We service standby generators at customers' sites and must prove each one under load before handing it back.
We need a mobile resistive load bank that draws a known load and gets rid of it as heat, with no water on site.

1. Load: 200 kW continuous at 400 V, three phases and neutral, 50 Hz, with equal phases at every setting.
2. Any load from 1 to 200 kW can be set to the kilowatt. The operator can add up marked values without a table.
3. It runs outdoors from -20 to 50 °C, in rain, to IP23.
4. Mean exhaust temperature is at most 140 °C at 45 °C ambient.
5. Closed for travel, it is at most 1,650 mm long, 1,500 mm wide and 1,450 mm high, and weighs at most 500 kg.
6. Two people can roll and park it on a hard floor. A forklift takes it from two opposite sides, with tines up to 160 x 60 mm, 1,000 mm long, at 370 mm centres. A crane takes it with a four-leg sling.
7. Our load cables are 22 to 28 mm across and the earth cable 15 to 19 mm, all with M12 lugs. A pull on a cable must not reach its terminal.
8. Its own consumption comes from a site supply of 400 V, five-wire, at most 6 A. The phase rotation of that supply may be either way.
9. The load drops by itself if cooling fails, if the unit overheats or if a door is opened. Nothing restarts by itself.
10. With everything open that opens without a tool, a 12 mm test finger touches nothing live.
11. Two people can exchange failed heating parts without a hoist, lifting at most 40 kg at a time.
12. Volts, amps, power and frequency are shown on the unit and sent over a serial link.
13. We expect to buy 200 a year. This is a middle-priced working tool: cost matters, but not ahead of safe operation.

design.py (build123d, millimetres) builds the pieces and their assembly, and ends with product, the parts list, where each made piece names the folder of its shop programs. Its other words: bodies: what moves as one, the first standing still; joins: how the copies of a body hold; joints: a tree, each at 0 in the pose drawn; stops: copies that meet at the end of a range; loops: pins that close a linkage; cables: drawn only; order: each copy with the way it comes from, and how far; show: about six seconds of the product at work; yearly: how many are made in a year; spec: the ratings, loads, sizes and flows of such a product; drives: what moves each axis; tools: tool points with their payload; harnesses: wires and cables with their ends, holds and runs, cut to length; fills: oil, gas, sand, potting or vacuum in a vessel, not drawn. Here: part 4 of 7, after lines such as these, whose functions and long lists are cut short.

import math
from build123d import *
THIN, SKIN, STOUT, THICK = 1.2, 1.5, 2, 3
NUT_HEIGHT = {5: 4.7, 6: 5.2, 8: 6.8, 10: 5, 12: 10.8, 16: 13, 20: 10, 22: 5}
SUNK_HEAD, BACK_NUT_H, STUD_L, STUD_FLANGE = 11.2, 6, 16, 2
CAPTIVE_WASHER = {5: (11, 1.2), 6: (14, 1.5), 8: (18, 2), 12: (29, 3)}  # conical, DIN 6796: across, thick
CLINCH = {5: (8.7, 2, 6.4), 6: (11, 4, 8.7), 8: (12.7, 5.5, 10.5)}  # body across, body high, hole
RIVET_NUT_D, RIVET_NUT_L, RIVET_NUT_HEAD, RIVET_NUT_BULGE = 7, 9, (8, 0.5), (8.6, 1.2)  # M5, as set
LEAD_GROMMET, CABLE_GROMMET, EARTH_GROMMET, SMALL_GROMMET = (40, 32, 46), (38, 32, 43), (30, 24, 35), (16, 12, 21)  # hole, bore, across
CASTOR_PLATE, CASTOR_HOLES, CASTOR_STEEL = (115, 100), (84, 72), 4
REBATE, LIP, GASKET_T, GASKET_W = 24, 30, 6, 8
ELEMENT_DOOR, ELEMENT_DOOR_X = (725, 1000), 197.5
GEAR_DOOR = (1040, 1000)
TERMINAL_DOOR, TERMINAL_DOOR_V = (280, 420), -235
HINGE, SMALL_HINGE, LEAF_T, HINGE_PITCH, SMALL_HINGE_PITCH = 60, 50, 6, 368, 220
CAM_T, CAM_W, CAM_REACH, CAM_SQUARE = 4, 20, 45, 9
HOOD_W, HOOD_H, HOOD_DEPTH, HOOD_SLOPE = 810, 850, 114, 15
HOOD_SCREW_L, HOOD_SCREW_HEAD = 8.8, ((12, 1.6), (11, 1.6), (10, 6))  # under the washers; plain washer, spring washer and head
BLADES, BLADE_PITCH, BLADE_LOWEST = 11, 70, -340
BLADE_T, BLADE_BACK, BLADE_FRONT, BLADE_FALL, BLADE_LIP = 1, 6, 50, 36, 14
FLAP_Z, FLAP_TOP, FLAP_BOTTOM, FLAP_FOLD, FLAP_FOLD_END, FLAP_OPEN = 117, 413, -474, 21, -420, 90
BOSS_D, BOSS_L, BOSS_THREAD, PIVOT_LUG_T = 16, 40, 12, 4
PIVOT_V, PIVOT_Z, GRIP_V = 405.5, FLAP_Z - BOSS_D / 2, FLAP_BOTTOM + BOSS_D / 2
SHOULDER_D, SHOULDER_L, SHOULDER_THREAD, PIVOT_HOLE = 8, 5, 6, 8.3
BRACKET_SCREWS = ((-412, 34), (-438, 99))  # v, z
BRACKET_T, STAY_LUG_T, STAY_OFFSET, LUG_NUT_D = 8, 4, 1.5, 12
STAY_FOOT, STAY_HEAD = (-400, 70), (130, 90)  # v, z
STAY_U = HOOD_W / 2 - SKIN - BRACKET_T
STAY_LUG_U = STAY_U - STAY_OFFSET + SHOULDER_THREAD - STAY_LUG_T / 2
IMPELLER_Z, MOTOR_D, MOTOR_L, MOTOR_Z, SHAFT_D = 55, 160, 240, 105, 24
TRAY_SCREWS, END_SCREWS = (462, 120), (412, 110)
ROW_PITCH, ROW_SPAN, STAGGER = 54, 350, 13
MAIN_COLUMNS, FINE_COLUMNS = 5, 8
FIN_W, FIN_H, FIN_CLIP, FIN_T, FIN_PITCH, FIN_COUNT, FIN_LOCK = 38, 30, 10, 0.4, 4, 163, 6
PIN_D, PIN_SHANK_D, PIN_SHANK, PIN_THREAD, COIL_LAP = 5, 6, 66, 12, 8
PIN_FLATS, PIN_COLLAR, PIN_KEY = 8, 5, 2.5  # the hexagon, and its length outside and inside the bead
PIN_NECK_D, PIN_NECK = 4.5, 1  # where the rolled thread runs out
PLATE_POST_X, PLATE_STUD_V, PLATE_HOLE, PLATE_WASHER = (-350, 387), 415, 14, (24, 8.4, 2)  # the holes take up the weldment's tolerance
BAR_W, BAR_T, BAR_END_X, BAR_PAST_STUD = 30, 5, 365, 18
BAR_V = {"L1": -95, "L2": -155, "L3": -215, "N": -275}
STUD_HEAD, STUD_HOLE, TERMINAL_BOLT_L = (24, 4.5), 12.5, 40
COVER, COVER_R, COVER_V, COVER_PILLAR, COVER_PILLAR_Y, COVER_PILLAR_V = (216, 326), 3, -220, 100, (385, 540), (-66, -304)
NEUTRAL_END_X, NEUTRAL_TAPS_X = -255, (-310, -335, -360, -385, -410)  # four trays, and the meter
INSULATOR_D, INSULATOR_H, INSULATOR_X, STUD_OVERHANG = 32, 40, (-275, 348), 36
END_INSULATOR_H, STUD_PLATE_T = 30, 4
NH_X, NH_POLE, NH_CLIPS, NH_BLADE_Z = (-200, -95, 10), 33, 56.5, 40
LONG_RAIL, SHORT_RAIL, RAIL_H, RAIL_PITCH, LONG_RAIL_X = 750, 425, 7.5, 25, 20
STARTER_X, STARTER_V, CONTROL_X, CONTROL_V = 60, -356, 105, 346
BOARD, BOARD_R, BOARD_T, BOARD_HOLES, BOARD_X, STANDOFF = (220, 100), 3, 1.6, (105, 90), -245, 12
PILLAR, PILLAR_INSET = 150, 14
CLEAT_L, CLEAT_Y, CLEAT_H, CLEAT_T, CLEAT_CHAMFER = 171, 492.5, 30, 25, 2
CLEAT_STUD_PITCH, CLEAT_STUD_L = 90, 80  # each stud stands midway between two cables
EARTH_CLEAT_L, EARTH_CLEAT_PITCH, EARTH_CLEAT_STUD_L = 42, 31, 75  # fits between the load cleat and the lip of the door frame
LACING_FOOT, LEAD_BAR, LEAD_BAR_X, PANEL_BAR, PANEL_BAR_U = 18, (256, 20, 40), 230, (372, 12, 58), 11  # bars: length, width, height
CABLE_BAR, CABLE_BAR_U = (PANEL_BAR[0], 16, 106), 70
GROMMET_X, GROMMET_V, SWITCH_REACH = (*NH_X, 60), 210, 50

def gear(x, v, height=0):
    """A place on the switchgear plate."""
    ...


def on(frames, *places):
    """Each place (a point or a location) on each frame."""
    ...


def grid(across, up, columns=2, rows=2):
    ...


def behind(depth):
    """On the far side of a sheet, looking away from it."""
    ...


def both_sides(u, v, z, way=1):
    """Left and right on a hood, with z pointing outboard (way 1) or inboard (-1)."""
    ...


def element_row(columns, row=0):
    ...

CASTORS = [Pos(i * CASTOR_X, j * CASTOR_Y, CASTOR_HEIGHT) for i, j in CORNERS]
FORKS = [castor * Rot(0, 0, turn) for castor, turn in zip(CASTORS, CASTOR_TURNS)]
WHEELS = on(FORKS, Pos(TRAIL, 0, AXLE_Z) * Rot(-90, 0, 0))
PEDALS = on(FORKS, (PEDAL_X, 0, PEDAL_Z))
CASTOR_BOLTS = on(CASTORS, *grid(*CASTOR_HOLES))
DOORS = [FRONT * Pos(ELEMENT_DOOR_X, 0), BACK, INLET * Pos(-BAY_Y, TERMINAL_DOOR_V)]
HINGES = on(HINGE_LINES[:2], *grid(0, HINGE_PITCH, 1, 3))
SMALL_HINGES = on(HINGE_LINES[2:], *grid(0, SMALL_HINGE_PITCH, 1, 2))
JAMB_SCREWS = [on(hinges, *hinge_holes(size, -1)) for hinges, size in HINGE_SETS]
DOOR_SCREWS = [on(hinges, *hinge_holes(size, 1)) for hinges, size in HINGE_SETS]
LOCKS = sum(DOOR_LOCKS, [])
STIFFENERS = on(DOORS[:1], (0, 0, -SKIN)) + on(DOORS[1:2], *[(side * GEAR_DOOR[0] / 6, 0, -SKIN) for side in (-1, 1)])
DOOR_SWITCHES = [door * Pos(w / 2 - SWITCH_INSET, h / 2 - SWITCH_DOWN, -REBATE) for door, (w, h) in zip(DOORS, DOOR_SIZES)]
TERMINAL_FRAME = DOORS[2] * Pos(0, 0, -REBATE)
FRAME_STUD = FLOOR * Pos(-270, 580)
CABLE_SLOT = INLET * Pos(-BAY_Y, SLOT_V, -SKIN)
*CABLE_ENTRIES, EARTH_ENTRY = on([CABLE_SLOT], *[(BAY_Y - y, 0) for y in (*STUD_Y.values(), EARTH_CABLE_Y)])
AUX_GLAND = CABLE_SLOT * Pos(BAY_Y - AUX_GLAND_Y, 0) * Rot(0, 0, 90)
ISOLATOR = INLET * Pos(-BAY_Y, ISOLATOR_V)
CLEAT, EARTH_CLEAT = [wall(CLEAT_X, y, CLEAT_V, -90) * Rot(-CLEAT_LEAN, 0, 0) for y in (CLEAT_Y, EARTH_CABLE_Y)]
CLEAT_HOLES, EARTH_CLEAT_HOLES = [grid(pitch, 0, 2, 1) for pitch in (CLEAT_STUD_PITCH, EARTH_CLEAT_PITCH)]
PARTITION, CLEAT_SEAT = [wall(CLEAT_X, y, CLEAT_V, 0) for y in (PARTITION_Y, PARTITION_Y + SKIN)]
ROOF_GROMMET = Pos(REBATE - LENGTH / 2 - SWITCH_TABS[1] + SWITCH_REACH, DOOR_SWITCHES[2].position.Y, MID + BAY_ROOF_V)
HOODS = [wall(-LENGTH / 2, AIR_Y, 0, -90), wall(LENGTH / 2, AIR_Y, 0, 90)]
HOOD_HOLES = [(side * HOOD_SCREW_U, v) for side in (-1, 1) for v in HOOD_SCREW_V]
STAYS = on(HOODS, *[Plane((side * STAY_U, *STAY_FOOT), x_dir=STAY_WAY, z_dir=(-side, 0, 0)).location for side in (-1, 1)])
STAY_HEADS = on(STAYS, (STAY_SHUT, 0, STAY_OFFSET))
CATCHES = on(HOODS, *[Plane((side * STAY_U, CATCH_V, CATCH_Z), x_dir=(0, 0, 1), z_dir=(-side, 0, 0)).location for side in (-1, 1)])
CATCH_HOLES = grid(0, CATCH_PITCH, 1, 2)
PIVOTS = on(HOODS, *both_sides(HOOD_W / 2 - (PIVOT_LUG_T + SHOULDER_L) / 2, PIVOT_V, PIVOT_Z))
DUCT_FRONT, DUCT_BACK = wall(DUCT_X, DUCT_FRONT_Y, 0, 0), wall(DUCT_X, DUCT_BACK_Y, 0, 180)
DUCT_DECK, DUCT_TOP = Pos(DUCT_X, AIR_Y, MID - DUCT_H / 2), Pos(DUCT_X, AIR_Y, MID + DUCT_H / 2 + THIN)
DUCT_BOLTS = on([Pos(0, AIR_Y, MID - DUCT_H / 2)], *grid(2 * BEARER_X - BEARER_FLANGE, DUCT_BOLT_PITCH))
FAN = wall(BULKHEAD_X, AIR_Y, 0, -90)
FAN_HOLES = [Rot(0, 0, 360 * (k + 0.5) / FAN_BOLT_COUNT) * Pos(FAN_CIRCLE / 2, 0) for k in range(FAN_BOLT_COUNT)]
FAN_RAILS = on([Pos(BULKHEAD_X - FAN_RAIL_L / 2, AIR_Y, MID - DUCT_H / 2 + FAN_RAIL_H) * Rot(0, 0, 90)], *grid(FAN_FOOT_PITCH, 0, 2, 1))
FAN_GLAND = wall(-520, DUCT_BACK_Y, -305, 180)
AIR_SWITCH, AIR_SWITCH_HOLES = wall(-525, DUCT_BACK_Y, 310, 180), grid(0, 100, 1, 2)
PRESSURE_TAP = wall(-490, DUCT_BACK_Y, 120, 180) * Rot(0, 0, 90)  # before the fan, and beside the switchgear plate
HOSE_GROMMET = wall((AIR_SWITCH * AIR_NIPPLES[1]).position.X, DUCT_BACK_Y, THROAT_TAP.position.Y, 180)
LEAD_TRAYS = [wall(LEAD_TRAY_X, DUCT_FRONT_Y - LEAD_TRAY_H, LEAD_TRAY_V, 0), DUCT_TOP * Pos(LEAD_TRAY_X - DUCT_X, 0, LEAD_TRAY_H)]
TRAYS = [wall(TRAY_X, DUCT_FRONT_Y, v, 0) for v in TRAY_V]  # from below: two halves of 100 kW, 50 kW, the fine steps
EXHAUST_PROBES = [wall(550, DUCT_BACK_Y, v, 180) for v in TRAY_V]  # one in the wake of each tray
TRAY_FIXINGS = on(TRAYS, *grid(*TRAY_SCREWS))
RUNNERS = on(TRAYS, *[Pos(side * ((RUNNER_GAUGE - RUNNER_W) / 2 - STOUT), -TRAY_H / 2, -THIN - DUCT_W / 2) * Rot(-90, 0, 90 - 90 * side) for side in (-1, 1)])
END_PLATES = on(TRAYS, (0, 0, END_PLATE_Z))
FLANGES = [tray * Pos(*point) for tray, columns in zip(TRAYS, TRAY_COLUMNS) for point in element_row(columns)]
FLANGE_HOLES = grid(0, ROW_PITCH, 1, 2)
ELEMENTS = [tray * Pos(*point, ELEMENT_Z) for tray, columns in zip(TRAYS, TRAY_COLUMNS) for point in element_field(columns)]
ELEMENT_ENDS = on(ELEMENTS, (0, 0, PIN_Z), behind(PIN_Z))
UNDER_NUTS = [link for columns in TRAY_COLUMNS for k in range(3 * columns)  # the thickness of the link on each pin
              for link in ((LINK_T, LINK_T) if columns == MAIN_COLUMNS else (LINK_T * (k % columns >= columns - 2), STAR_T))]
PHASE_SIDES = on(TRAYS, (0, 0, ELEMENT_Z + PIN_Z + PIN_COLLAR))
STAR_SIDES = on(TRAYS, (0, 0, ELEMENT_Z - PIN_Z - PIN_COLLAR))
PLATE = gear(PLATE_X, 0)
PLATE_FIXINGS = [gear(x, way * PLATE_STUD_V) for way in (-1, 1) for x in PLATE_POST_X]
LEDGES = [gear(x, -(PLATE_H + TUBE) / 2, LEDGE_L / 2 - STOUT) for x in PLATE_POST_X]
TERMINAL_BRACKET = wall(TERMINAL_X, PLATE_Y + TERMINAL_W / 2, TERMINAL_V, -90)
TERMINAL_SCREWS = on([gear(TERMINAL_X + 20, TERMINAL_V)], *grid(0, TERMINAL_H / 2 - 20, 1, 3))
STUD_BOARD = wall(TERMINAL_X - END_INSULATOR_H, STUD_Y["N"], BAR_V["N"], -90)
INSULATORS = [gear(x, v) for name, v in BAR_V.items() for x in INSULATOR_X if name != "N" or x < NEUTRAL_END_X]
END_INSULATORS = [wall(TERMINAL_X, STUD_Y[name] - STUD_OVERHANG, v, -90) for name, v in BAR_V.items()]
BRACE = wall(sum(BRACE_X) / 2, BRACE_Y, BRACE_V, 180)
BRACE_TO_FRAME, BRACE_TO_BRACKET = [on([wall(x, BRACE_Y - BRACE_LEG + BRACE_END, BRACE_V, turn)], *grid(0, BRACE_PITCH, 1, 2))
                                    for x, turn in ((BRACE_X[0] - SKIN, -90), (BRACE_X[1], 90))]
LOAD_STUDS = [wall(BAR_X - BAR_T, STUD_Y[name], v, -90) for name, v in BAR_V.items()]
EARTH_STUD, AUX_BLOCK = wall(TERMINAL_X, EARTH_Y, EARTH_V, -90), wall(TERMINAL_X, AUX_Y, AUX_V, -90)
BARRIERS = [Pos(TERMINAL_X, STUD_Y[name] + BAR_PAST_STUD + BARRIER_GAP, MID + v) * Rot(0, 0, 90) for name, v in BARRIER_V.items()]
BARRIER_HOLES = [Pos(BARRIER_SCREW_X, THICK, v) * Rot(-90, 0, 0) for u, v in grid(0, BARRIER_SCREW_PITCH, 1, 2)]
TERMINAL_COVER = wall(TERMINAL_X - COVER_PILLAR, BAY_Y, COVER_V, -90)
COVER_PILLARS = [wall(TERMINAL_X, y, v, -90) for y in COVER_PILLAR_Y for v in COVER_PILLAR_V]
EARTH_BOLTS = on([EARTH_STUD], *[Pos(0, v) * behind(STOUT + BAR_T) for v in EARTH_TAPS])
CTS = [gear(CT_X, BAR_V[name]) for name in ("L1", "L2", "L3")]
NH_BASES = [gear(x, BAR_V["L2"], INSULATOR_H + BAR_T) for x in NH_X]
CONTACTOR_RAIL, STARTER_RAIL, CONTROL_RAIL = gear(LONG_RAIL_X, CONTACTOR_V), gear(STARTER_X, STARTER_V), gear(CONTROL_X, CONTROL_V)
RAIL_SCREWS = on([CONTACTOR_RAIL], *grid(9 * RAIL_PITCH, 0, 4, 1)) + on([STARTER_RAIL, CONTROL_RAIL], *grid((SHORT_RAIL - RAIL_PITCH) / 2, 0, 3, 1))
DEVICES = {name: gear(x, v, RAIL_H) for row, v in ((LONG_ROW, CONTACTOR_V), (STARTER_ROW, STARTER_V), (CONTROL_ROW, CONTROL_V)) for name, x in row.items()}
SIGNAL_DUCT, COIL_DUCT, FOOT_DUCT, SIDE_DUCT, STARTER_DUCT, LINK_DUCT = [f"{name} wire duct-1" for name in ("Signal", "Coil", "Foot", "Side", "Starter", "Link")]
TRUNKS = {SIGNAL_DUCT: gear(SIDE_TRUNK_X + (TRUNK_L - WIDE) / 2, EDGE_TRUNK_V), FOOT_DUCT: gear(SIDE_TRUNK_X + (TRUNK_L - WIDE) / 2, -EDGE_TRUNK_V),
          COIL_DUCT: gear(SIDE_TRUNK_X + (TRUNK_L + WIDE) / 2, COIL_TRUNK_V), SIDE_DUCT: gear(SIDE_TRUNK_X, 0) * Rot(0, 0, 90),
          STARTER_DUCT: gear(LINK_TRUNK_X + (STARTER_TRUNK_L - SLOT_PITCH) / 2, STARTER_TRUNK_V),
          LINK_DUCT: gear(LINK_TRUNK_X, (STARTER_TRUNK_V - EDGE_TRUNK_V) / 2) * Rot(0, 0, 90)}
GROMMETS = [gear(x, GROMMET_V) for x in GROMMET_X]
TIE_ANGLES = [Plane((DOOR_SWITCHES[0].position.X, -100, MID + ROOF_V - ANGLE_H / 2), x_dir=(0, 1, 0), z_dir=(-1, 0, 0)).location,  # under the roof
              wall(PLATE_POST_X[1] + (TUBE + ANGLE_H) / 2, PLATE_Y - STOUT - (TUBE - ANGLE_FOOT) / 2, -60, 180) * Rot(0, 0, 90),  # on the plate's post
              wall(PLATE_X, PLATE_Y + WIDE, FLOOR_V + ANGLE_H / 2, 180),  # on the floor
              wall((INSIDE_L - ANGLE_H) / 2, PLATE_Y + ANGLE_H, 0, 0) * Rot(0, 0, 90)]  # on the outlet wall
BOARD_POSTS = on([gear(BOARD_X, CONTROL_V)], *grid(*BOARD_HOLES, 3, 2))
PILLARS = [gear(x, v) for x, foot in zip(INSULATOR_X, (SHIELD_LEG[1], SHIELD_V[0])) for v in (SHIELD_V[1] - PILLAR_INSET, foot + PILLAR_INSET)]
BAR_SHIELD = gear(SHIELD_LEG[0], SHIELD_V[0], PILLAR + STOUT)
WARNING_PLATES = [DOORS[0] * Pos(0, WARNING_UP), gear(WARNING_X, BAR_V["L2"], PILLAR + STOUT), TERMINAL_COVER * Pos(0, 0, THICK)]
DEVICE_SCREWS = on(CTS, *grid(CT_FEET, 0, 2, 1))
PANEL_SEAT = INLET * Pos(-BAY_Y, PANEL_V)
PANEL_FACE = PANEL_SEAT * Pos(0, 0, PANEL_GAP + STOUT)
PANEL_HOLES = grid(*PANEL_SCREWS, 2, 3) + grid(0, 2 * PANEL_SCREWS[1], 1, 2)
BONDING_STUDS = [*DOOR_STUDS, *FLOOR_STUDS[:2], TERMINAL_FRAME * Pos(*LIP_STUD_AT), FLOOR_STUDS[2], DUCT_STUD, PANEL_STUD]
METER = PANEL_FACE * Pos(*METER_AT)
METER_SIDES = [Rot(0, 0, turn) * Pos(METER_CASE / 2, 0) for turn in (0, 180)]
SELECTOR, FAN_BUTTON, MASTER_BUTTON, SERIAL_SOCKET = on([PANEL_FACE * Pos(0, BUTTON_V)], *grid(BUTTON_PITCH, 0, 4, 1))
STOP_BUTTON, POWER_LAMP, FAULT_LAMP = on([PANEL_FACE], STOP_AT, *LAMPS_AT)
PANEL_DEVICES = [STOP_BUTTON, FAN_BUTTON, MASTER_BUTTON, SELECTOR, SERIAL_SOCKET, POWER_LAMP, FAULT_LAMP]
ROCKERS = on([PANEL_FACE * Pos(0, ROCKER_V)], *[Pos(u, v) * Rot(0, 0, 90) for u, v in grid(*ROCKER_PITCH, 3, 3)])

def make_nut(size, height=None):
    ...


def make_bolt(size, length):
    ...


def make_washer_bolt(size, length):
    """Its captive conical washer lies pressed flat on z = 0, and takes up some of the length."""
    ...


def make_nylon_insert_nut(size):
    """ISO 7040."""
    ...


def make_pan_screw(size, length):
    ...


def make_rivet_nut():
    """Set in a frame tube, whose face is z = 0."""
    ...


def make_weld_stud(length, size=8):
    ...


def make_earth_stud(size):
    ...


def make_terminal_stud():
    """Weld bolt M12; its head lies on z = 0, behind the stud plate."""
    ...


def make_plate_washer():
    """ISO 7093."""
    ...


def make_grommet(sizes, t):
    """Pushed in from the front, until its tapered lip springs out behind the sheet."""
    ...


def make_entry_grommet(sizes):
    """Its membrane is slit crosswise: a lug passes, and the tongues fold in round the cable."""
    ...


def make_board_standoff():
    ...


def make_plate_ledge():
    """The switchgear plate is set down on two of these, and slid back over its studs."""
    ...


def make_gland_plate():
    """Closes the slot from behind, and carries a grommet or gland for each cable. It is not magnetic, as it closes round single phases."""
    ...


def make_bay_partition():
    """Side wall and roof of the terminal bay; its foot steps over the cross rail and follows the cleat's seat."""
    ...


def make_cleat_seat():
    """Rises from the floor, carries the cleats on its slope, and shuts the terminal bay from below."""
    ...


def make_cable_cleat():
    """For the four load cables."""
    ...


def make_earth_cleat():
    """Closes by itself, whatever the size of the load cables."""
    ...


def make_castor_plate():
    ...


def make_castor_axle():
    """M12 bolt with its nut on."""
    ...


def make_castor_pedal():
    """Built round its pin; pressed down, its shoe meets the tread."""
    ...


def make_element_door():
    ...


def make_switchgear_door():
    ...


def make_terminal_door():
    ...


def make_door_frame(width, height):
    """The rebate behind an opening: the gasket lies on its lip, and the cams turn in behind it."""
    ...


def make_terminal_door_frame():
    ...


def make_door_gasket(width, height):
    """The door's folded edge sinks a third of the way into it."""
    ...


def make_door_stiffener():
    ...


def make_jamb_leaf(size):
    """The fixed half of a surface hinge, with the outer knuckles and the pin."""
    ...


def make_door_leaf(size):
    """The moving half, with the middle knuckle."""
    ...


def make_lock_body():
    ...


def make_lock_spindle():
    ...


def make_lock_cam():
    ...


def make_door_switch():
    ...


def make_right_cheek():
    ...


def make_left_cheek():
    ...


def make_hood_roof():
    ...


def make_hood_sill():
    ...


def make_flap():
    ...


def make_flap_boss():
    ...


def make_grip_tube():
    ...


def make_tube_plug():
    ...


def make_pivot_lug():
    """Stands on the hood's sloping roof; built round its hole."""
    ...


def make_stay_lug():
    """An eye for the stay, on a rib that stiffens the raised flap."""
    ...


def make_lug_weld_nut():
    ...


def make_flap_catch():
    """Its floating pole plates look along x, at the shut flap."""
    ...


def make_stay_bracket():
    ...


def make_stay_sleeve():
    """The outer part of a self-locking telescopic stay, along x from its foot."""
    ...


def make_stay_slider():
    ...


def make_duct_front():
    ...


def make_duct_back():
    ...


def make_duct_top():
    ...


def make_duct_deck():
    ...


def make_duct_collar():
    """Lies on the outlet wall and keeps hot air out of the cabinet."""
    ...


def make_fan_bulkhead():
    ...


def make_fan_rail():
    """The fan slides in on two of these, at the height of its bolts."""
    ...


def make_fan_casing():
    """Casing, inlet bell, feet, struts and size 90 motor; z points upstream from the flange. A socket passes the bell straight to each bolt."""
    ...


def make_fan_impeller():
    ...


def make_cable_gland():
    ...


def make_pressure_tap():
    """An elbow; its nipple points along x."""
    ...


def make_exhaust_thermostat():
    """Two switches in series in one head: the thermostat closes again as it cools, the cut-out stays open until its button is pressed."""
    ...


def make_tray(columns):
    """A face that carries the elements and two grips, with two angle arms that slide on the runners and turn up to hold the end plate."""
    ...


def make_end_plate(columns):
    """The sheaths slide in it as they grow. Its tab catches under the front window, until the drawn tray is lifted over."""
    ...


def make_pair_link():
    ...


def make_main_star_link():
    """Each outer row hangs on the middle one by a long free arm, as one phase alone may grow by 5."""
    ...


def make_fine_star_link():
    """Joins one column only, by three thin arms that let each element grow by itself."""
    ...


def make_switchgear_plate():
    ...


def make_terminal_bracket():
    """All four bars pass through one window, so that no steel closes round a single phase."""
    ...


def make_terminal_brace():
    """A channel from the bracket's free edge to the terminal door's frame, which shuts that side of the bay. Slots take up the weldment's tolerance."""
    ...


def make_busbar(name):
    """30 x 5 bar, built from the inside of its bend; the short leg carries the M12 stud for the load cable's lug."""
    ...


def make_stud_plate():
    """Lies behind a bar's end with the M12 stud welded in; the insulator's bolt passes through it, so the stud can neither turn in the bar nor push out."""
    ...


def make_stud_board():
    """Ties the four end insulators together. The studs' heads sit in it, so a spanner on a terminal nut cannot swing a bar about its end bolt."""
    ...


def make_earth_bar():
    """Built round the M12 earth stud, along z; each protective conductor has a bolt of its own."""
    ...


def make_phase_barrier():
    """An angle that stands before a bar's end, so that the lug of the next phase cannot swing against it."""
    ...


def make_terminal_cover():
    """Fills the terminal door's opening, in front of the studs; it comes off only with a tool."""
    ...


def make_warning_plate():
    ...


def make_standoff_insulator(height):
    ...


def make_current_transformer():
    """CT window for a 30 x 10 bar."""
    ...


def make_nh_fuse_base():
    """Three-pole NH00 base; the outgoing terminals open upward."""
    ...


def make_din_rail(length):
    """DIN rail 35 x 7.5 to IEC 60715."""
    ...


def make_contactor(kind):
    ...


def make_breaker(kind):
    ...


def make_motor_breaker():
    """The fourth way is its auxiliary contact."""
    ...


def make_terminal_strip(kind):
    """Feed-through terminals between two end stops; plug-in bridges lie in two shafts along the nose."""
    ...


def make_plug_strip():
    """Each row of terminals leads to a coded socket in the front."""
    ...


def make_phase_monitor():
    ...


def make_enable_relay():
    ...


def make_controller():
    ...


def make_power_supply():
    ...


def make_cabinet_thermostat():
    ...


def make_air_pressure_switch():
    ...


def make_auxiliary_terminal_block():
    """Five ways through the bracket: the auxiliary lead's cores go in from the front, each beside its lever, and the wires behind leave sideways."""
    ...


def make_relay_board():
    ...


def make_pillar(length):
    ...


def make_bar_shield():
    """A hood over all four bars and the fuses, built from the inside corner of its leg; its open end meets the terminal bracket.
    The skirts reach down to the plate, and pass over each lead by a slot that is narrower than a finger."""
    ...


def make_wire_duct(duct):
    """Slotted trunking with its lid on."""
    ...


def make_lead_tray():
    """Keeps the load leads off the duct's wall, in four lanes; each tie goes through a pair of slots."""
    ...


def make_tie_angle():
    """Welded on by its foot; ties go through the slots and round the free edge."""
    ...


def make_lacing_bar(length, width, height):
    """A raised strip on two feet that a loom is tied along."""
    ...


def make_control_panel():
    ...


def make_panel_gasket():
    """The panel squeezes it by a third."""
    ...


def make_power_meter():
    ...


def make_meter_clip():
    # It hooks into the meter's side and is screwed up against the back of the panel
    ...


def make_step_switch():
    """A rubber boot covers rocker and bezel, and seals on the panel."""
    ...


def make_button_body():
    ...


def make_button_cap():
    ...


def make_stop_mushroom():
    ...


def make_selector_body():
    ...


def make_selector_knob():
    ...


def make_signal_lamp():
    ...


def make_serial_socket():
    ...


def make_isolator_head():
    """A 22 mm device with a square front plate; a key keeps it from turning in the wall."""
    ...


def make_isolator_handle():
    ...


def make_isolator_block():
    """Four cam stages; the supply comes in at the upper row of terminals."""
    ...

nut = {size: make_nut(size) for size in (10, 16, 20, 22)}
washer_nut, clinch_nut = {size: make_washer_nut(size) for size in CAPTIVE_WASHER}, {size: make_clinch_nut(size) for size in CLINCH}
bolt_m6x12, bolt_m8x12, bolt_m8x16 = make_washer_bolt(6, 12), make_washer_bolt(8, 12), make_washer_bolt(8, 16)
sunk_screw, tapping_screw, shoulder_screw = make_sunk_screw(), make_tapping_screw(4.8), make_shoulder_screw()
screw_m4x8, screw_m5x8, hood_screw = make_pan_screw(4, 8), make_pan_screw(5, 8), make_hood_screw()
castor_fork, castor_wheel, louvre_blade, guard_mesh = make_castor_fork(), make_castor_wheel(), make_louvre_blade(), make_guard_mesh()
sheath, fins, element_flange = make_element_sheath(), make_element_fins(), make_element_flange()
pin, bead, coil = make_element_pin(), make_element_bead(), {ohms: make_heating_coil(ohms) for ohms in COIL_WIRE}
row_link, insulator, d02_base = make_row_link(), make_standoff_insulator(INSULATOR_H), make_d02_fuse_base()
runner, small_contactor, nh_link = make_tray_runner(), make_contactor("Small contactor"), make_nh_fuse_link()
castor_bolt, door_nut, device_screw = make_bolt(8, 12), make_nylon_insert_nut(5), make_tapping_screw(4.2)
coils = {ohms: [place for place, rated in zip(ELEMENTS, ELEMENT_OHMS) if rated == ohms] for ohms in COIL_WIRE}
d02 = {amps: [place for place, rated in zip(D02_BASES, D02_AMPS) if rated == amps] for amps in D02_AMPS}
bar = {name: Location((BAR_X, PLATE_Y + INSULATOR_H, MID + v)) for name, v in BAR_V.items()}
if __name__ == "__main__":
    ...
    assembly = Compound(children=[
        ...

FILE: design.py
        *[place * Pos(0, 0, -STOUT) * make_weld_stud(STUD_L) for place in PLATE_FIXINGS],  # Plate stud
        *[place * make_plate_ledge() for place in LEDGES],  # Plate ledge
        *[place * make_earth_stud(6) for place in BONDING_STUDS],  # Earth stud
        *[place * Pos(0, 0, STUD_FLANGE) * washer_nut[6] for place in BONDING_STUDS],  # Earth nut
        FRAME_STUD * make_earth_stud(8),  # Frame earth stud-1
        FRAME_STUD * Pos(0, 0, STUD_FLANGE) * washer_nut[8],  # Frame earth nut-1
        *[place * make_tie_angle() for place in TIE_ANGLES],  # Tie angle
        CABLE_SLOT * make_gland_plate(),  # Gland plate-1
        *[place * make_entry_grommet(CABLE_GROMMET) for place in CABLE_ENTRIES],  # Cable grommet
        EARTH_ENTRY * make_entry_grommet(EARTH_GROMMET),  # Earth cable grommet-1
        PARTITION * make_bay_partition(),  # Bay partition-1
        CLEAT_SEAT * make_cleat_seat(),  # Cleat seat-1
        *[place * Pos(0, 0, -CLEAT_H) * make_weld_stud(CLEAT_STUD_L) for place in on([CLEAT], *CLEAT_HOLES)],  # Cleat stud
        *[CLEAT * Rot(turn, 0, 0) * make_cable_cleat() for turn in (-90, 90)],  # Cable cleat
        *[place * Pos(0, 0, CLEAT_H) * washer_nut[8] for place in on([CLEAT], *CLEAT_HOLES)],  # Cleat nut
        *[place * Pos(0, 0, -CLEAT_H) * make_weld_stud(EARTH_CLEAT_STUD_L, 5) for place in on([EARTH_CLEAT], *EARTH_CLEAT_HOLES)],  # Earth cleat stud
        *[EARTH_CLEAT * Rot(turn, 0, 0) * make_earth_cleat() for turn in (-90, 90)],  # Earth cleat
        *[place * Pos(0, 0, CLEAT_H) * washer_nut[5] for place in on([EARTH_CLEAT], *EARTH_CLEAT_HOLES)],  # Earth cleat nut
        *[place * make_grommet(SMALL_GROMMET, SKIN) for place in (ROOF_GROMMET, HOSE_GROMMET)],  # Small grommet

        *[place * make_castor_plate() for place in CASTORS],  # Castor plate
        *[place * castor_fork for place in FORKS],  # Castor fork
        *[place * make_castor_axle() for place in WHEELS],  # Castor axle
        *[place * castor_wheel for place in WHEELS],  # Castor wheel
        *[place * make_castor_pedal() for place in PEDALS],  # Castor pedal
        *[place * behind(CASTOR_STEEL) * castor_bolt for place in CASTOR_BOLTS],  # Castor bolt

        DOORS[0] * make_element_door(),  # Element door-1
        DOORS[1] * make_switchgear_door(),  # Switchgear door-1
        DOORS[2] * make_terminal_door(),  # Terminal door-1
        DOORS[0] * Pos(0, 0, -REBATE) * make_door_frame(*ELEMENT_DOOR),  # Element door frame-1
        DOORS[1] * Pos(0, 0, -REBATE) * make_door_frame(*GEAR_DOOR),  # Switchgear door frame-1
        TERMINAL_FRAME * make_terminal_door_frame(),  # Terminal door frame-1
        DOORS[0] * Pos(0, 0, -REBATE) * make_door_gasket(*ELEMENT_DOOR),  # Element door gasket-1
        DOORS[1] * Pos(0, 0, -REBATE) * make_door_gasket(*GEAR_DOOR),  # Switchgear door gasket-1
        TERMINAL_FRAME * make_door_gasket(*TERMINAL_DOOR),  # Terminal door gasket-1
        *[place * make_door_stiffener() for place in STIFFENERS],  # Door stiffener
        *[place * make_jamb_leaf(HINGE) for place in HINGES],  # Hinge jamb half
        *[place * make_door_leaf(HINGE) for place in HINGES],  # Hinge door half

        *[place * make_jamb_leaf(SMALL_HINGE) for place in SMALL_HINGES],  # Small hinge jamb half
        *[place * make_door_leaf(SMALL_HINGE) for place in SMALL_HINGES],  # Small hinge door half
        *[place * Pos(0, 0, LEAF_T) * sunk_screw for place in sum(DOOR_SCREWS, [])],  # Door screw
        *[place * behind(SKIN) * door_nut for place in sum(DOOR_SCREWS, [])],  # Door nut
        *[place * Pos(0, 0, LEAF_T) * sunk_screw for place in sum(JAMB_SCREWS, [])],  # Jamb screw
        *[place * behind(SKIN) * clinch_nut[5] for place in sum(JAMB_SCREWS[:2], [])],  # Jamb clinch nut
        *[place * Pos(0, 0, -SKIN) * make_rivet_nut() for place in JAMB_SCREWS[2]],  # Jamb rivet nut
        *[place * make_lock_body() for place in LOCKS],  # Lock body
        *[place * make_lock_spindle() for place in LOCKS],  # Lock spindle
        *[place * behind(SKIN) * nut[22] for place in LOCKS],  # Lock back nut
        *[place * Pos(0, 0, -REBATE - SKIN) * make_lock_cam() for place in LOCKS],  # Lock cam
        *[place * behind(REBATE + SKIN + CAM_T) * bolt_m6x12 for place in LOCKS],  # Cam screw
        *[place * make_door_switch() for place in DOOR_SWITCHES],  # Door interlock switch
        *[place * nut[10] for place in DOOR_SWITCHES],  # Interlock nut

        *[place * make_left_cheek() for place in HOODS],  # Left cheek
        *[place * make_right_cheek() for place in HOODS],  # Right cheek
        *[place * make_hood_roof() for place in HOODS],  # Hood roof
        *[place * make_hood_sill() for place in HOODS],  # Hood sill
        *[place * Pos(0, BLADE_LOWEST + k * BLADE_PITCH) * louvre_blade for place in HOODS for k in range(BLADES)],  # Louvre blade
        *[place * Pos(0, 0, BLADE_BACK) * guard_mesh for place in HOODS],  # Guard mesh
        *[place * Pos(0, 0, SKIN) * hood_screw for place in on(HOODS, *HOOD_HOLES)],  # Hood screw
        *[place * behind(SKIN) * clinch_nut[6] for place in on(HOODS, *HOOD_HOLES)],  # Hood clinch nut
        *[place * Pos(side * (HOOD_W - PIVOT_LUG_T) / 2, PIVOT_V, PIVOT_Z) * make_pivot_lug() for place in HOODS for side in (-1, 1)],  # Pivot lug
        *[place * Pos(0, 0, FLAP_Z + SKIN) * make_flap() for place in HOODS],  # Flap
        *[place * make_flap_boss() for place in PIVOTS],  # Flap boss
        *[place * shoulder_screw for place in PIVOTS],  # Flap pivot screw
        *[place * Pos(0, GRIP_V, PIVOT_Z) * Rot(0, 90, 0) * make_grip_tube() for place in HOODS],  # Grip tube
        *[place * make_tube_plug() for place in on(HOODS, *both_sides(HOOD_W / 2 - 2 * SKIN, GRIP_V, PIVOT_Z))],  # Tube plug
        *[place * Pos(side * (STAY_U + BRACKET_T / 2), *STAY_FOOT) * make_stay_bracket() for place in HOODS for side in (-1, 1)],  # Stay bracket
        *[place * side * screw_m5x8 for place in HOODS for hole in BRACKET_SCREWS for side in both_sides(HOOD_W / 2, *hole)],  # Stay bracket screw
        *[place * make_flap_catch() for place in CATCHES],  # Flap catch
        *[place * Pos(0, 0, THICK) * screw_m4x8 for place in on(CATCHES, *CATCH_HOLES)],  # Catch screw
        *[place * Pos(side * STAY_LUG_U, *STAY_HEAD) * make_stay_lug() for place in HOODS for side in (-1, 1)],  # Stay lug
        *[place * make_lug_weld_nut() for place in STAY_HEADS],  # Lug weld nut
        *[place * make_stay_sleeve() for place in STAYS],  # Stay sleeve
        *[place * make_stay_slider() for place in STAYS],  # Stay slider
        *[place * shoulder_screw for place in STAYS],  # Stay foot screw
        *[place * shoulder_screw for place in STAY_HEADS],  # Stay head screw

        DUCT_DECK * make_duct_deck(),  # Duct deck-1
        DUCT_FRONT * make_duct_front(),  # Duct front-1
        DUCT_BACK * make_duct_back(),  # Duct back-1
        DUCT_TOP * make_duct_top(),  # Duct top-1
        HOODS[1] * make_duct_collar(),  # Duct collar-1
        FAN * make_fan_bulkhead(),  # Fan bulkhead-1
        *[place * runner for place in RUNNERS],  # Tray runner
        *[place * behind(THIN) * clinch_nut[6] for place in TRAY_FIXINGS],  # Tray clinch nut
        *[place * make_fan_rail() for place in FAN_RAILS],  # Fan rail
        *[place * make_lead_tray() for place in LEAD_TRAYS],  # Lead tray
        *[place * bolt_m6x12 for place in DUCT_BOLTS],  # Duct bolt
        FAN * make_fan_casing(),  # Fan casing and motor-1
        FAN * Pos(0, 0, IMPELLER_Z) * make_fan_impeller(),  # Fan impeller-1
        *[FAN * place * Pos(0, 0, THICK) * bolt_m8x16 for place in FAN_HOLES],  # Fan bolt
        *[FAN * place * behind(STOUT) * clinch_nut[8] for place in FAN_HOLES],  # Fan clinch nut
        *[place * make_cable_gland() for place in (FAN_GLAND, AUX_GLAND)],  # Cable gland
        *[place * nut[20] for place in (FAN_GLAND * behind(THIN), AUX_GLAND * behind(STOUT))],  # Gland nut
        PRESSURE_TAP * make_pressure_tap(),  # Pressure tap-1
        *[place * make_exhaust_thermostat() for place in EXHAUST_PROBES],  # Exhaust thermostat
        *[place * behind(THIN) * nut[10] for place in (PRESSURE_TAP, *EXHAUST_PROBES)],  # Probe nut
        AIR_SWITCH * make_air_pressure_switch(),  # Air pressure switch-1
        *[place * Pos(0, 0, THICK) * tapping_screw for place in on([AIR_SWITCH], *AIR_SWITCH_HOLES)],  # Air switch screw

        *[place * make_tray(MAIN_COLUMNS) for place in TRAYS[:3]],  # Main tray
        TRAYS[3] * make_tray(FINE_COLUMNS),  # Fine tray-1
        *[place * make_end_plate(MAIN_COLUMNS) for place in END_PLATES[:3]],  # Main end plate
        END_PLATES[3] * make_end_plate(FINE_COLUMNS),  # Fine end plate-1
        *[place * behind(THIN) * screw_m4x8 for place in on(END_PLATES, *grid(*END_SCREWS))],  # End plate screw
        *[place * Pos(0, 0, STOUT) * bolt_m6x12 for place in TRAY_FIXINGS],  # Tray screw
        *[place * sheath for place in ELEMENTS],  # Element sheath
        *[place * Pos(0, 0, -FIN_PITCH * (FIN_COUNT - 1) / 2) * fins for place in ELEMENTS],  # Element fins
        *[place * element_flange for place in FLANGES],  # Element flange
        *[place * Pos(0, 0, STOUT) * bolt_m6x12 for place in on(FLANGES, *FLANGE_HOLES)],  # Flange bolt
        *[place * coil[16] for place in coils[16]],  # Heating coil 16 ohm
        *[place * coil[32] for place in coils[32]],  # Heating coil 32 ohm
        *[place * coil[80] for place in coils[80]],  # Heating coil 80 ohm
        *[place * coil[160] for place in coils[160]],  # Heating coil 160 ohm
        *[place * pin for place in ELEMENT_ENDS],  # Element pin
        *[place * bead for place in ELEMENT_ENDS],  # Element bead
        *[place * Pos(0, 0, PIN_COLLAR + link) * washer_nut[5] for place, link in zip(ELEMENT_ENDS, UNDER_NUTS)],  # Pin nut
        *[place * row_link for place in on(PHASE_SIDES[:3], *grid(0, ROW_PITCH, 1, 3))],  # Row link
        *[place * make_pair_link() for place in on(PHASE_SIDES[3:], *grid(0, ROW_PITCH, 1, 3))],  # Pair link
        *[place * make_main_star_link() for place in STAR_SIDES[:3]],  # Main star link
        *[place * make_fine_star_link() for place in on(STAR_SIDES[3:], *element_row(FINE_COLUMNS))],  # Fine star link

        PLATE * make_switchgear_plate(),  # Switchgear plate-1
        *[place * make_plate_washer() for place in PLATE_FIXINGS],  # Plate washer
        *[place * Pos(0, 0, PLATE_WASHER[2]) * make_nylon_insert_nut(8) for place in PLATE_FIXINGS],  # Plate nut
        TERMINAL_BRACKET * make_terminal_bracket(),  # Terminal bracket-1
        *[place * Pos(0, 0, STOUT) * tapping_screw for place in TERMINAL_SCREWS],  # Terminal bracket screw
        BRACE * make_terminal_brace(),  # Terminal brace-1
        *[place * tapping_screw for place in BRACE_TO_FRAME + BRACE_TO_BRACKET],  # Brace screw
        *[place * insulator for place in INSULATORS],  # Standoff insulator
        *[place * make_standoff_insulator(END_INSULATOR_H) for place in END_INSULATORS],  # End insulator
        *[place * behind(STOUT) * bolt_m8x12 for place in INSULATORS + END_INSULATORS],  # Insulator bolt
        STUD_BOARD * make_stud_board(),  # Stud board-1
        *[place * Pos(0, 0, INSULATOR_H + BAR_T) * bolt_m8x16 for place in INSULATORS],  # Bar bolt
        *[place * Pos(STUD_OVERHANG, 0) * make_washer_bolt(8, 25) for place in LOAD_STUDS],  # Bar end bolt
        bar["L1"] * make_busbar("L1"),  # Busbar L1-1
        bar["L2"] * make_busbar("L2"),  # Busbar L2-1
        bar["L3"] * make_busbar("L3"),  # Busbar L3-1
        bar["N"] * make_busbar("N"),  # Busbar N-1
        *[gear(x, BAR_V["N"], INSULATOR_H + BAR_T) * make_washer_bolt(6, 16) for x in NEUTRAL_TAPS_X],  # Neutral bolt
        *[gear(x, BAR_V["N"], INSULATOR_H + BAR_T) * behind(BAR_T) * clinch_nut[6] for x in NEUTRAL_TAPS_X],  # Neutral clinch nut
        *[place * Pos(0, 0, -BAR_T) * make_stud_plate() for place in LOAD_STUDS],  # Stud plate
        *[place * behind(BAR_T + STUD_PLATE_T) * make_terminal_stud() for place in LOAD_STUDS],  # Load terminal bolt
        EARTH_STUD * Pos(0, 0, -STOUT - BAR_T / 2) * Rot(-90, 0, 0) * make_earth_bar(),  # Earth bar-1
        EARTH_STUD * behind(STOUT + BAR_T) * make_bolt(12, TERMINAL_BOLT_L),  # Earth terminal bolt-1
        EARTH_STUD * make_nut(12, BACK_NUT_H),  # Earth back nut-1
        *[place * make_bolt(8, 25) for place in EARTH_BOLTS],  # Earth bar bolt
        *[place * behind(BAR_T + STOUT) * washer_nut[8] for place in EARTH_BOLTS],  # Earth bar nut
        *[place * washer_nut[12] for place in (*LOAD_STUDS, EARTH_STUD * Pos(0, 0, BACK_NUT_H))],  # Terminal nut
        *[place * make_phase_barrier() for place in BARRIERS],  # Phase barrier
        *[place * device_screw for place in on(BARRIERS, *BARRIER_HOLES)],  # Barrier screw
        *[place * make_pillar(COVER_PILLAR) for place in COVER_PILLARS],  # Cover pillar
        *[place * behind(STOUT) * clinch_nut[5] for place in COVER_PILLARS],  # Cover clinch nut
        TERMINAL_COVER * make_terminal_cover(),  # Terminal cover-1
        *[place * Pos(0, 0, COVER_PILLAR + THICK) * make_pan_screw(5, 12) for place in COVER_PILLARS],  # Cover screw
        AUX_BLOCK * make_auxiliary_terminal_block(),  # Auxiliary terminal block-1
        *[place * make_current_transformer() for place in CTS],  # Current transformer
        *[place * Pos(0, 0, THICK) * device_screw for place in DEVICE_SCREWS],  # Device screw
        *[place * make_nh_fuse_base() for place in NH_BASES],  # NH fuse base
        *[place * Pos(0, 0, NH_BLADE_Z) * nh_link for place in on(NH_BASES, *grid(NH_POLE, 0, 3, 1))],  # NH fuse link
        *[place * d02_base for place in d02[35]],  # Fuse base 35 A
        *[place * d02_base for place in d02[20]],  # Fuse base 20 A
        *[place * d02_base for place in d02[10]],  # Fuse base 10 A
        *[place * d02_base for place in d02[4]],  # Fuse base 4 A
        CONTACTOR_RAIL * make_din_rail(LONG_RAIL),  # Long DIN rail-1
        *[place * make_din_rail(SHORT_RAIL) for place in (STARTER_RAIL, CONTROL_RAIL)],  # Short DIN rail
        *[place * Pos(0, 0, 1) * tapping_screw for place in RAIL_SCREWS],  # Rail screw
        *[DEVICES[f"Large contactor-{k}"] * make_contactor("Large contactor") for k in (1, 2, 3)],  # Large contactor
        DEVICES["Medium contactor-1"] * make_contactor("Medium contactor"),  # Medium contactor-1
        *[DEVICES[f"Small contactor-{k}"] * small_contactor for k in range(1, 7)],  # Small contactor
        DEVICES["Supply breaker-1"] * make_breaker("Supply breaker"),  # Supply breaker-1
        DEVICES["Control breaker-1"] * make_breaker("Control breaker"),  # Control breaker-1
        DEVICES["Phase monitor-1"] * make_phase_monitor(),  # Phase monitor-1
        DEVICES["Motor breaker-1"] * make_motor_breaker(),  # Motor breaker-1
        DEVICES["Fan contactor-1"] * make_contactor("Fan contactor"),  # Fan contactor-1
        DEVICES["Mains terminal strip-1"] * make_terminal_strip("Mains terminal strip"),  # Mains terminal strip-1
        DEVICES["Control terminal strip-1"] * make_terminal_strip("Control terminal strip"),  # Control terminal strip-1
        DEVICES["Plug strip-1"] * make_plug_strip(),  # Plug strip-1
        DEVICES["Controller-1"] * make_controller(),  # Controller-1
        *[DEVICES[f"Enable relay-{k}"] * make_enable_relay() for k in (1, 2)],  # Enable relay
        DEVICES["Power supply-1"] * make_power_supply(),  # Power supply-1
        DEVICES["Cabinet thermostat-1"] * make_cabinet_thermostat(),  # Cabinet thermostat-1
        TRUNKS[SIGNAL_DUCT] * make_wire_duct(SIGNAL_DUCT),  # Signal wire duct-1
        TRUNKS[COIL_DUCT] * make_wire_duct(COIL_DUCT),  # Coil wire duct-1
        TRUNKS[FOOT_DUCT] * make_wire_duct(FOOT_DUCT),  # Foot wire duct-1
        TRUNKS[SIDE_DUCT] * make_wire_duct(SIDE_DUCT),  # Side wire duct-1
        TRUNKS[STARTER_DUCT] * make_wire_duct(STARTER_DUCT),  # Starter wire duct-1
        TRUNKS[LINK_DUCT] * make_wire_duct(LINK_DUCT),  # Link wire duct-1
        gear(LEAD_BAR_X, GROMMET_V) * make_lacing_bar(*LEAD_BAR),  # Lead lacing bar-1
        *[place * make_grommet(LEAD_GROMMET, STOUT) for place in GROMMETS],  # Lead grommet
        *[place * Pos(0, 0, -STOUT) * make_board_standoff() for place in BOARD_POSTS],  # Board standoff
        gear(BOARD_X, CONTROL_V, STANDOFF - STOUT) * make_relay_board(),  # Relay board-1
        *[place * Pos(0, 0, STANDOFF - STOUT + BOARD_T) * make_pan_screw(3, 6) for place in BOARD_POSTS],  # Board screw
        *[place * make_pillar(PILLAR) for place in PILLARS],  # Shield pillar
        *[place * behind(STOUT) * clinch_nut[5] for place in PILLARS],  # Pillar clinch nut
        BAR_SHIELD * make_bar_shield(),  # Bar shield-1
        *[place * Pos(0, 0, PILLAR + STOUT) * make_pan_screw(5, 12) for place in PILLARS],  # Shield screw
        *[place * make_warning_plate() for place in WARNING_PLATES],  # Warning plate

        PANEL_FACE * make_control_panel(),  # Control panel-1
        PANEL_SEAT * make_panel_gasket(),  # Panel gasket-1
        PANEL_FACE * Pos(PANEL_BAR_U, 0) * behind(STOUT) * Rot(0, 0, 90) * make_lacing_bar(*PANEL_BAR),  # Panel lacing bar-1
        PANEL_FACE * Pos(CABLE_BAR_U, 0) * behind(STOUT) * Rot(0, 0, -90) * make_lacing_bar(*CABLE_BAR),  # Cable lacing bar-1
        *[place * make_pan_screw(5, 10) for place in on([PANEL_FACE], *PANEL_HOLES)],  # Panel screw
        *[place * behind(SKIN) * clinch_nut[5] for place in on([PANEL_SEAT], *PANEL_HOLES)],  # Panel clinch nut
        METER * make_power_meter(),  # Power meter-1
        *[METER * side * make_meter_clip() for side in METER_SIDES],  # Meter clip
        *[place * make_step_switch() for place in ROCKERS],  # Step switch
        STOP_BUTTON * make_button_body(),  # Emergency stop body-1
        STOP_BUTTON * make_stop_mushroom(),  # Emergency stop button-1
        *[place * make_button_body() for place in (FAN_BUTTON, MASTER_BUTTON)],  # Button body
        *[place * make_button_cap() for place in (FAN_BUTTON, MASTER_BUTTON)],  # Button cap
        SELECTOR * make_selector_body(),  # Selector body-1
        SELECTOR * make_selector_knob(),  # Selector knob-1
        POWER_LAMP * make_signal_lamp(),  # Power lamp-1
        FAULT_LAMP * make_signal_lamp(),  # Fault lamp-1
        SERIAL_SOCKET * make_serial_socket(),  # Serial socket-1
        *[place * behind(STOUT) * nut[22] for place in PANEL_DEVICES],  # Device nut
        ISOLATOR * make_isolator_head(),  # Isolator head-1
        ISOLATOR * make_isolator_handle(),  # Isolator handle-1
        ISOLATOR * behind(SKIN) * nut[22],  # Isolator nut-1
        ISOLATOR * make_isolator_block(),  # Isolator block-1
    ])


# ======== The product

PAINT = "#c5c7c0 paint"
STEEL, GALVANISED, STAINLESS, COPPER = "mild steel S235", "galvanised steel DX51D", "stainless steel 304", "copper ETP"
PITCH = {4: 0.7, 5: 0.8, 6: 1, 8: 1.25, 10: 1, 12: 1.75, 16: 2, 20: 1.5, 22: 1}
X, Y, Z = Vector(1, 0, 0), Vector(0, 1, 0), Vector(0, 0, 1)


def spot(place):
    return [round(value, 3) for value in place.position]


def heading(place, way=Z):
    return Vector([round(value, 6) for value in (place * Pos(way)).position - place.position])


def thread(size, start, end, male=False, pitch=None):
    return {"male": male, "d": size, "pitch": pitch or PITCH[size], "from": [0, 0, start], "to": [0, 0, end]}


def made(material, finish, *names, **more):
    return {name: {"folder": name.lower().replace(" ", "_"), "material": material, "finish": finish, **more} for name in names}


def bought(what, finish, grams, **more):
    return {"bought": what, "finish": finish, "grams": grams, **more}


def standard(what, *names, **more):
    return {name: {"bought": what, **more} for name in names}


def washer_bolts(size, length, grams, *names):
    return dict.fromkeys(names, bought(f"hexagon bolt M{size} x {length} with captive conical washer", "zinc steel", grams,
                                       threads=[thread(size, 0, CAPTIVE_WASHER[size][1] - length, male=True)]))


def washer_nuts(size, finish, grams, *names, **more):
    return dict.fromkeys(names, bought(f"hexagon nut M{size} with captive conical washer", finish, grams,
                                       threads=[thread(size, CAPTIVE_WASHER[size][1], CAPTIVE_WASHER[size][1] + NUT_HEIGHT[size])], **more))


def copies(name, count, skip=0):
    return [f"{name}-{skip + k + 1}" for k in range(count)]


def put(names, way=None, travel=30):
    step = {"put": [names] if isinstance(names, str) else names}
    return step if way is None else {**step, "from": list(way), "travel": travel}


def led(name, *moves):
    """Put in by several straight moves, given from its place outward."""
    return {"put": [name], "path": [list(move) for move in moves]}


def group(name, *steps):
    return {"group": name, "steps": list(steps)}


def joined(how, names, *others):
    """Each of the copies named to each of the others."""
    return [[name, other, how] for name in ([names] if isinstance(names, str) else names) for other in others]


def paired(how, names, others):
    return [[name, other, how] for name, other in zip(names, others)]


def joint(name, kind, parent, place, way=Z, **more):
    return {"name": name, "type": kind, "on": parent, "moves": name, "at": spot(place), "axis": list(heading(place, way)), **more}


def stop(name, values, *between):
    return [{"joint": name, "at": value, "between": list(between)} for value in values]


CASTOR = "swivel castor with brake, nylon wheel 125 x 40, 250 kg"
LOCK = "quarter-turn lock with friction ring, M22 barrel with two flats"
STAY = "self-locking telescopic stay, stainless, 524 to 847"
AXIAL_FAN = "cased axial fan 630 on feet, 2.5 m3/s at 200 Pa, motor 400 V 1100 W 1420 rpm, with its lead and a measuring nipple"
NH_FUSES = "three-pole NH00 fuse base with gG 100 A 500 V links, clips on 60 mm bars"
ISOLATOR_DRIVE = "padlockable handle 1-0-2 with detent, 22 mm IP65"
SHOULDER_SCREW = "shoulder screw 8 x 5, M6 x 6, with thread lock"

pieces = {
    **made(STEEL, PAINT, "Floor", "Post", "Hinge post", "Side rail", "Cross rail", "Front wall", "Back wall", "Inlet wall", "Outlet wall", "Roof",
           "Pocket channel", "Base channel", "Castor pad", "Eye plate", "Duct bearer", "Element door", "Switchgear door", "Terminal door",
           "Element door frame", "Switchgear door frame", "Terminal door frame", "Door stiffener", "Left cheek", "Right cheek", "Hood roof",
           "Hood sill", "Louvre blade", "Pivot lug", "Flap", "Flap boss", "Grip tube", "Stay lug", "Control panel", "Panel lacing bar",
           "Cable lacing bar", "Tie angle", "Fork bearer", "Plate ledge", "Bay partition", "Cleat seat"),
    **made(STAINLESS, PAINT, "Gland plate"),
    **made(STEEL, "zinc steel", "Stay bracket", "Stud plate"),
    **made(GALVANISED, "zinc steel", "Duct deck", "Duct front", "Duct back", "Duct top", "Duct collar", "Fan bulkhead", "Tray runner", "Lead tray",
           "Switchgear plate", "Terminal bracket", "Terminal brace", "Lead lacing bar", "Fan rail"),
    **made(STAINLESS, "stainless steel", "Main tray", "Fine tray", "Main end plate", "Fine end plate", "Element fins", "Element flange"),
    **made(STAINLESS, "stainless steel", "Element sheath", set=True),
    **made(STAINLESS, "stainless steel", "Element pin", threads=[thread(PIN_D, PIN_COLLAR + PIN_NECK, PIN_COLLAR + PIN_THREAD, male=True)]),
    **made("ceramic steatite", "white ceramic", "Element bead"),
    **made(COPPER, "nickel", "Row link", "Pair link", "Main star link", "Fine star link"),
    **made(COPPER, "tin", *[f"Busbar {name}" for name in BAR_V], "Earth bar"),
    **made("foam", "black foam", "Element door gasket", "Switchgear door gasket", "Terminal door gasket", "Panel gasket"),
    **made("PA6", "black plastic", "Cable cleat", "Earth cleat"),
    **made("PC V0", "clear", "Bar shield", "Terminal cover"),
    **made("GPO-3 laminate", "#a0261c plastic", "Phase barrier"),
    **made("FR4", "green plastic", "Relay board"),
    **made("G10 laminate", "green plastic", "Stud board"),

    **washer_bolts(6, 12, 6, "Duct bolt", "Cam screw"),

    **washer_bolts(6, 16, 7, "Neutral bolt"),
    **washer_bolts(8, 12, 13, "Insulator bolt"),
    **washer_bolts(8, 16, 14, "Fan bolt", "Bar bolt"),
    **washer_bolts(8, 25, 17, "Bar end bolt"),
    **washer_nuts(5, "stainless steel", 2, "Pin nut", material=STAINLESS),
    **washer_nuts(5, "zinc steel", 2, "Earth cleat nut"),
    **washer_nuts(6, "zinc steel", 4, "Earth nut"),
    **washer_nuts(8, "zinc steel", 8, "Frame earth nut", "Earth bar nut", "Cleat nut"),
    **washer_nuts(12, "zinc steel", 29, "Terminal nut"),
    **standard("ISO4017 M8x12", "Castor bolt"),  # set with thread lock
    **standard("ISO4017 M8x25", "Earth bar bolt"),
    **standard("ISO4017 M12x40", "Earth terminal bolt"),
    **standard("ISO7045 M3x6", "Board screw"),
    **standard("ISO7045 M4x8", "Catch screw"),  # set with thread lock, as are the stay bracket screws
    **standard("ISO7045 M4x8", "End plate screw", material=STAINLESS, finish="stainless steel"),
    **standard("ISO7045 M5x8", "Stay bracket screw"),
    **standard("ISO7045 M5x10", "Panel screw"),  # set with thread lock
    **standard("ISO7045 M5x12", "Shield screw", "Cover screw"),
    **standard("ISO10642 M5x16", "Door screw", "Jamb screw", material=STAINLESS, finish="stainless steel"),
    **standard("TAPPING 4.2x13", "Device screw", "Barrier screw"),
    **standard("TAPPING 4.8x13", "Air switch screw", "Rail screw", "Terminal bracket screw", "Brace screw"),
    **standard("ISO7040 M5", "Door nut", material=STAINLESS, finish="stainless steel"),
    **standard("ISO7040 M8", "Plate nut"),
    **standard("ISO4035 M12", "Earth back nut"),  # set with thread lock
    **standard("ISO4035 M10x1", "Interlock nut", "Probe nut"),
    **standard("ISO4035 M20x1.5", "Gland nut"),
    **standard("CLINCH M5", "Panel clinch nut", "Jamb clinch nut", "Pillar clinch nut", "Cover clinch nut"),
    **standard("CLINCH M6", "Hood clinch nut", "Duct clinch nut", "Neutral clinch nut", "Tray clinch nut"),
    **standard("STANDOFF M3x12", "Board standoff"),
    **{name: bought("hexagon bolt M6 x 12 with captive toothed contact washer", "stainless steel", 6, material=STAINLESS,  # they earth the sheaths and trays
                    threads=[thread(6, 0, CAPTIVE_WASHER[6][1] - 12, male=True)]) for name in ("Tray screw", "Flange bolt")},
    "Load terminal bolt": bought(f"weld bolt M12 x {TERMINAL_BOLT_L}, 8.8, DIN 34817", "zinc steel", 46, material=STEEL,
                                 threads=[thread(12, 0, -TERMINAL_BOLT_L, male=True)]),
    "Plate washer": bought("large washer M8, ISO 7093", "zinc steel", 6, material=STEEL),
    "Eye seal": bought("steel sealing washer M16 with bonded lip, 35 across", "zinc steel", 6, material=STEEL),
    "Hood screw": bought("socket cap screw M6 x 12 with captive spring and plain washers", "stainless steel", 7, material=STAINLESS,
                         threads=[thread(6, 0, -HOOD_SCREW_L, male=True)]),
    "Eye weld nut": bought("weld nut M16, DIN 929", PAINT, 28, material=STEEL, threads=[thread(16, 0, NUT_HEIGHT[16])]),
    "Lug weld nut": bought("round weld nut M6, 12 x 6", PAINT, 4, material=STEEL, threads=[thread(6, 0, -SHOULDER_THREAD)]),
    "Fan clinch nut": bought("self-clinching nut M8", "zinc steel", 4, threads=[thread(8, -0.9, CLINCH[8][1])]),
    "Lock back nut": bought("back nut M22 x 1.5", "zinc steel", 10, threads=[thread(22, 0, NUT_HEIGHT[22], pitch=1.5)]),
    "Jamb rivet nut": bought("blind rivet nut M5 with small head", "zinc steel", 2, material=STEEL, set=True, threads=[thread(5, 0, -RIVET_NUT_L)]),
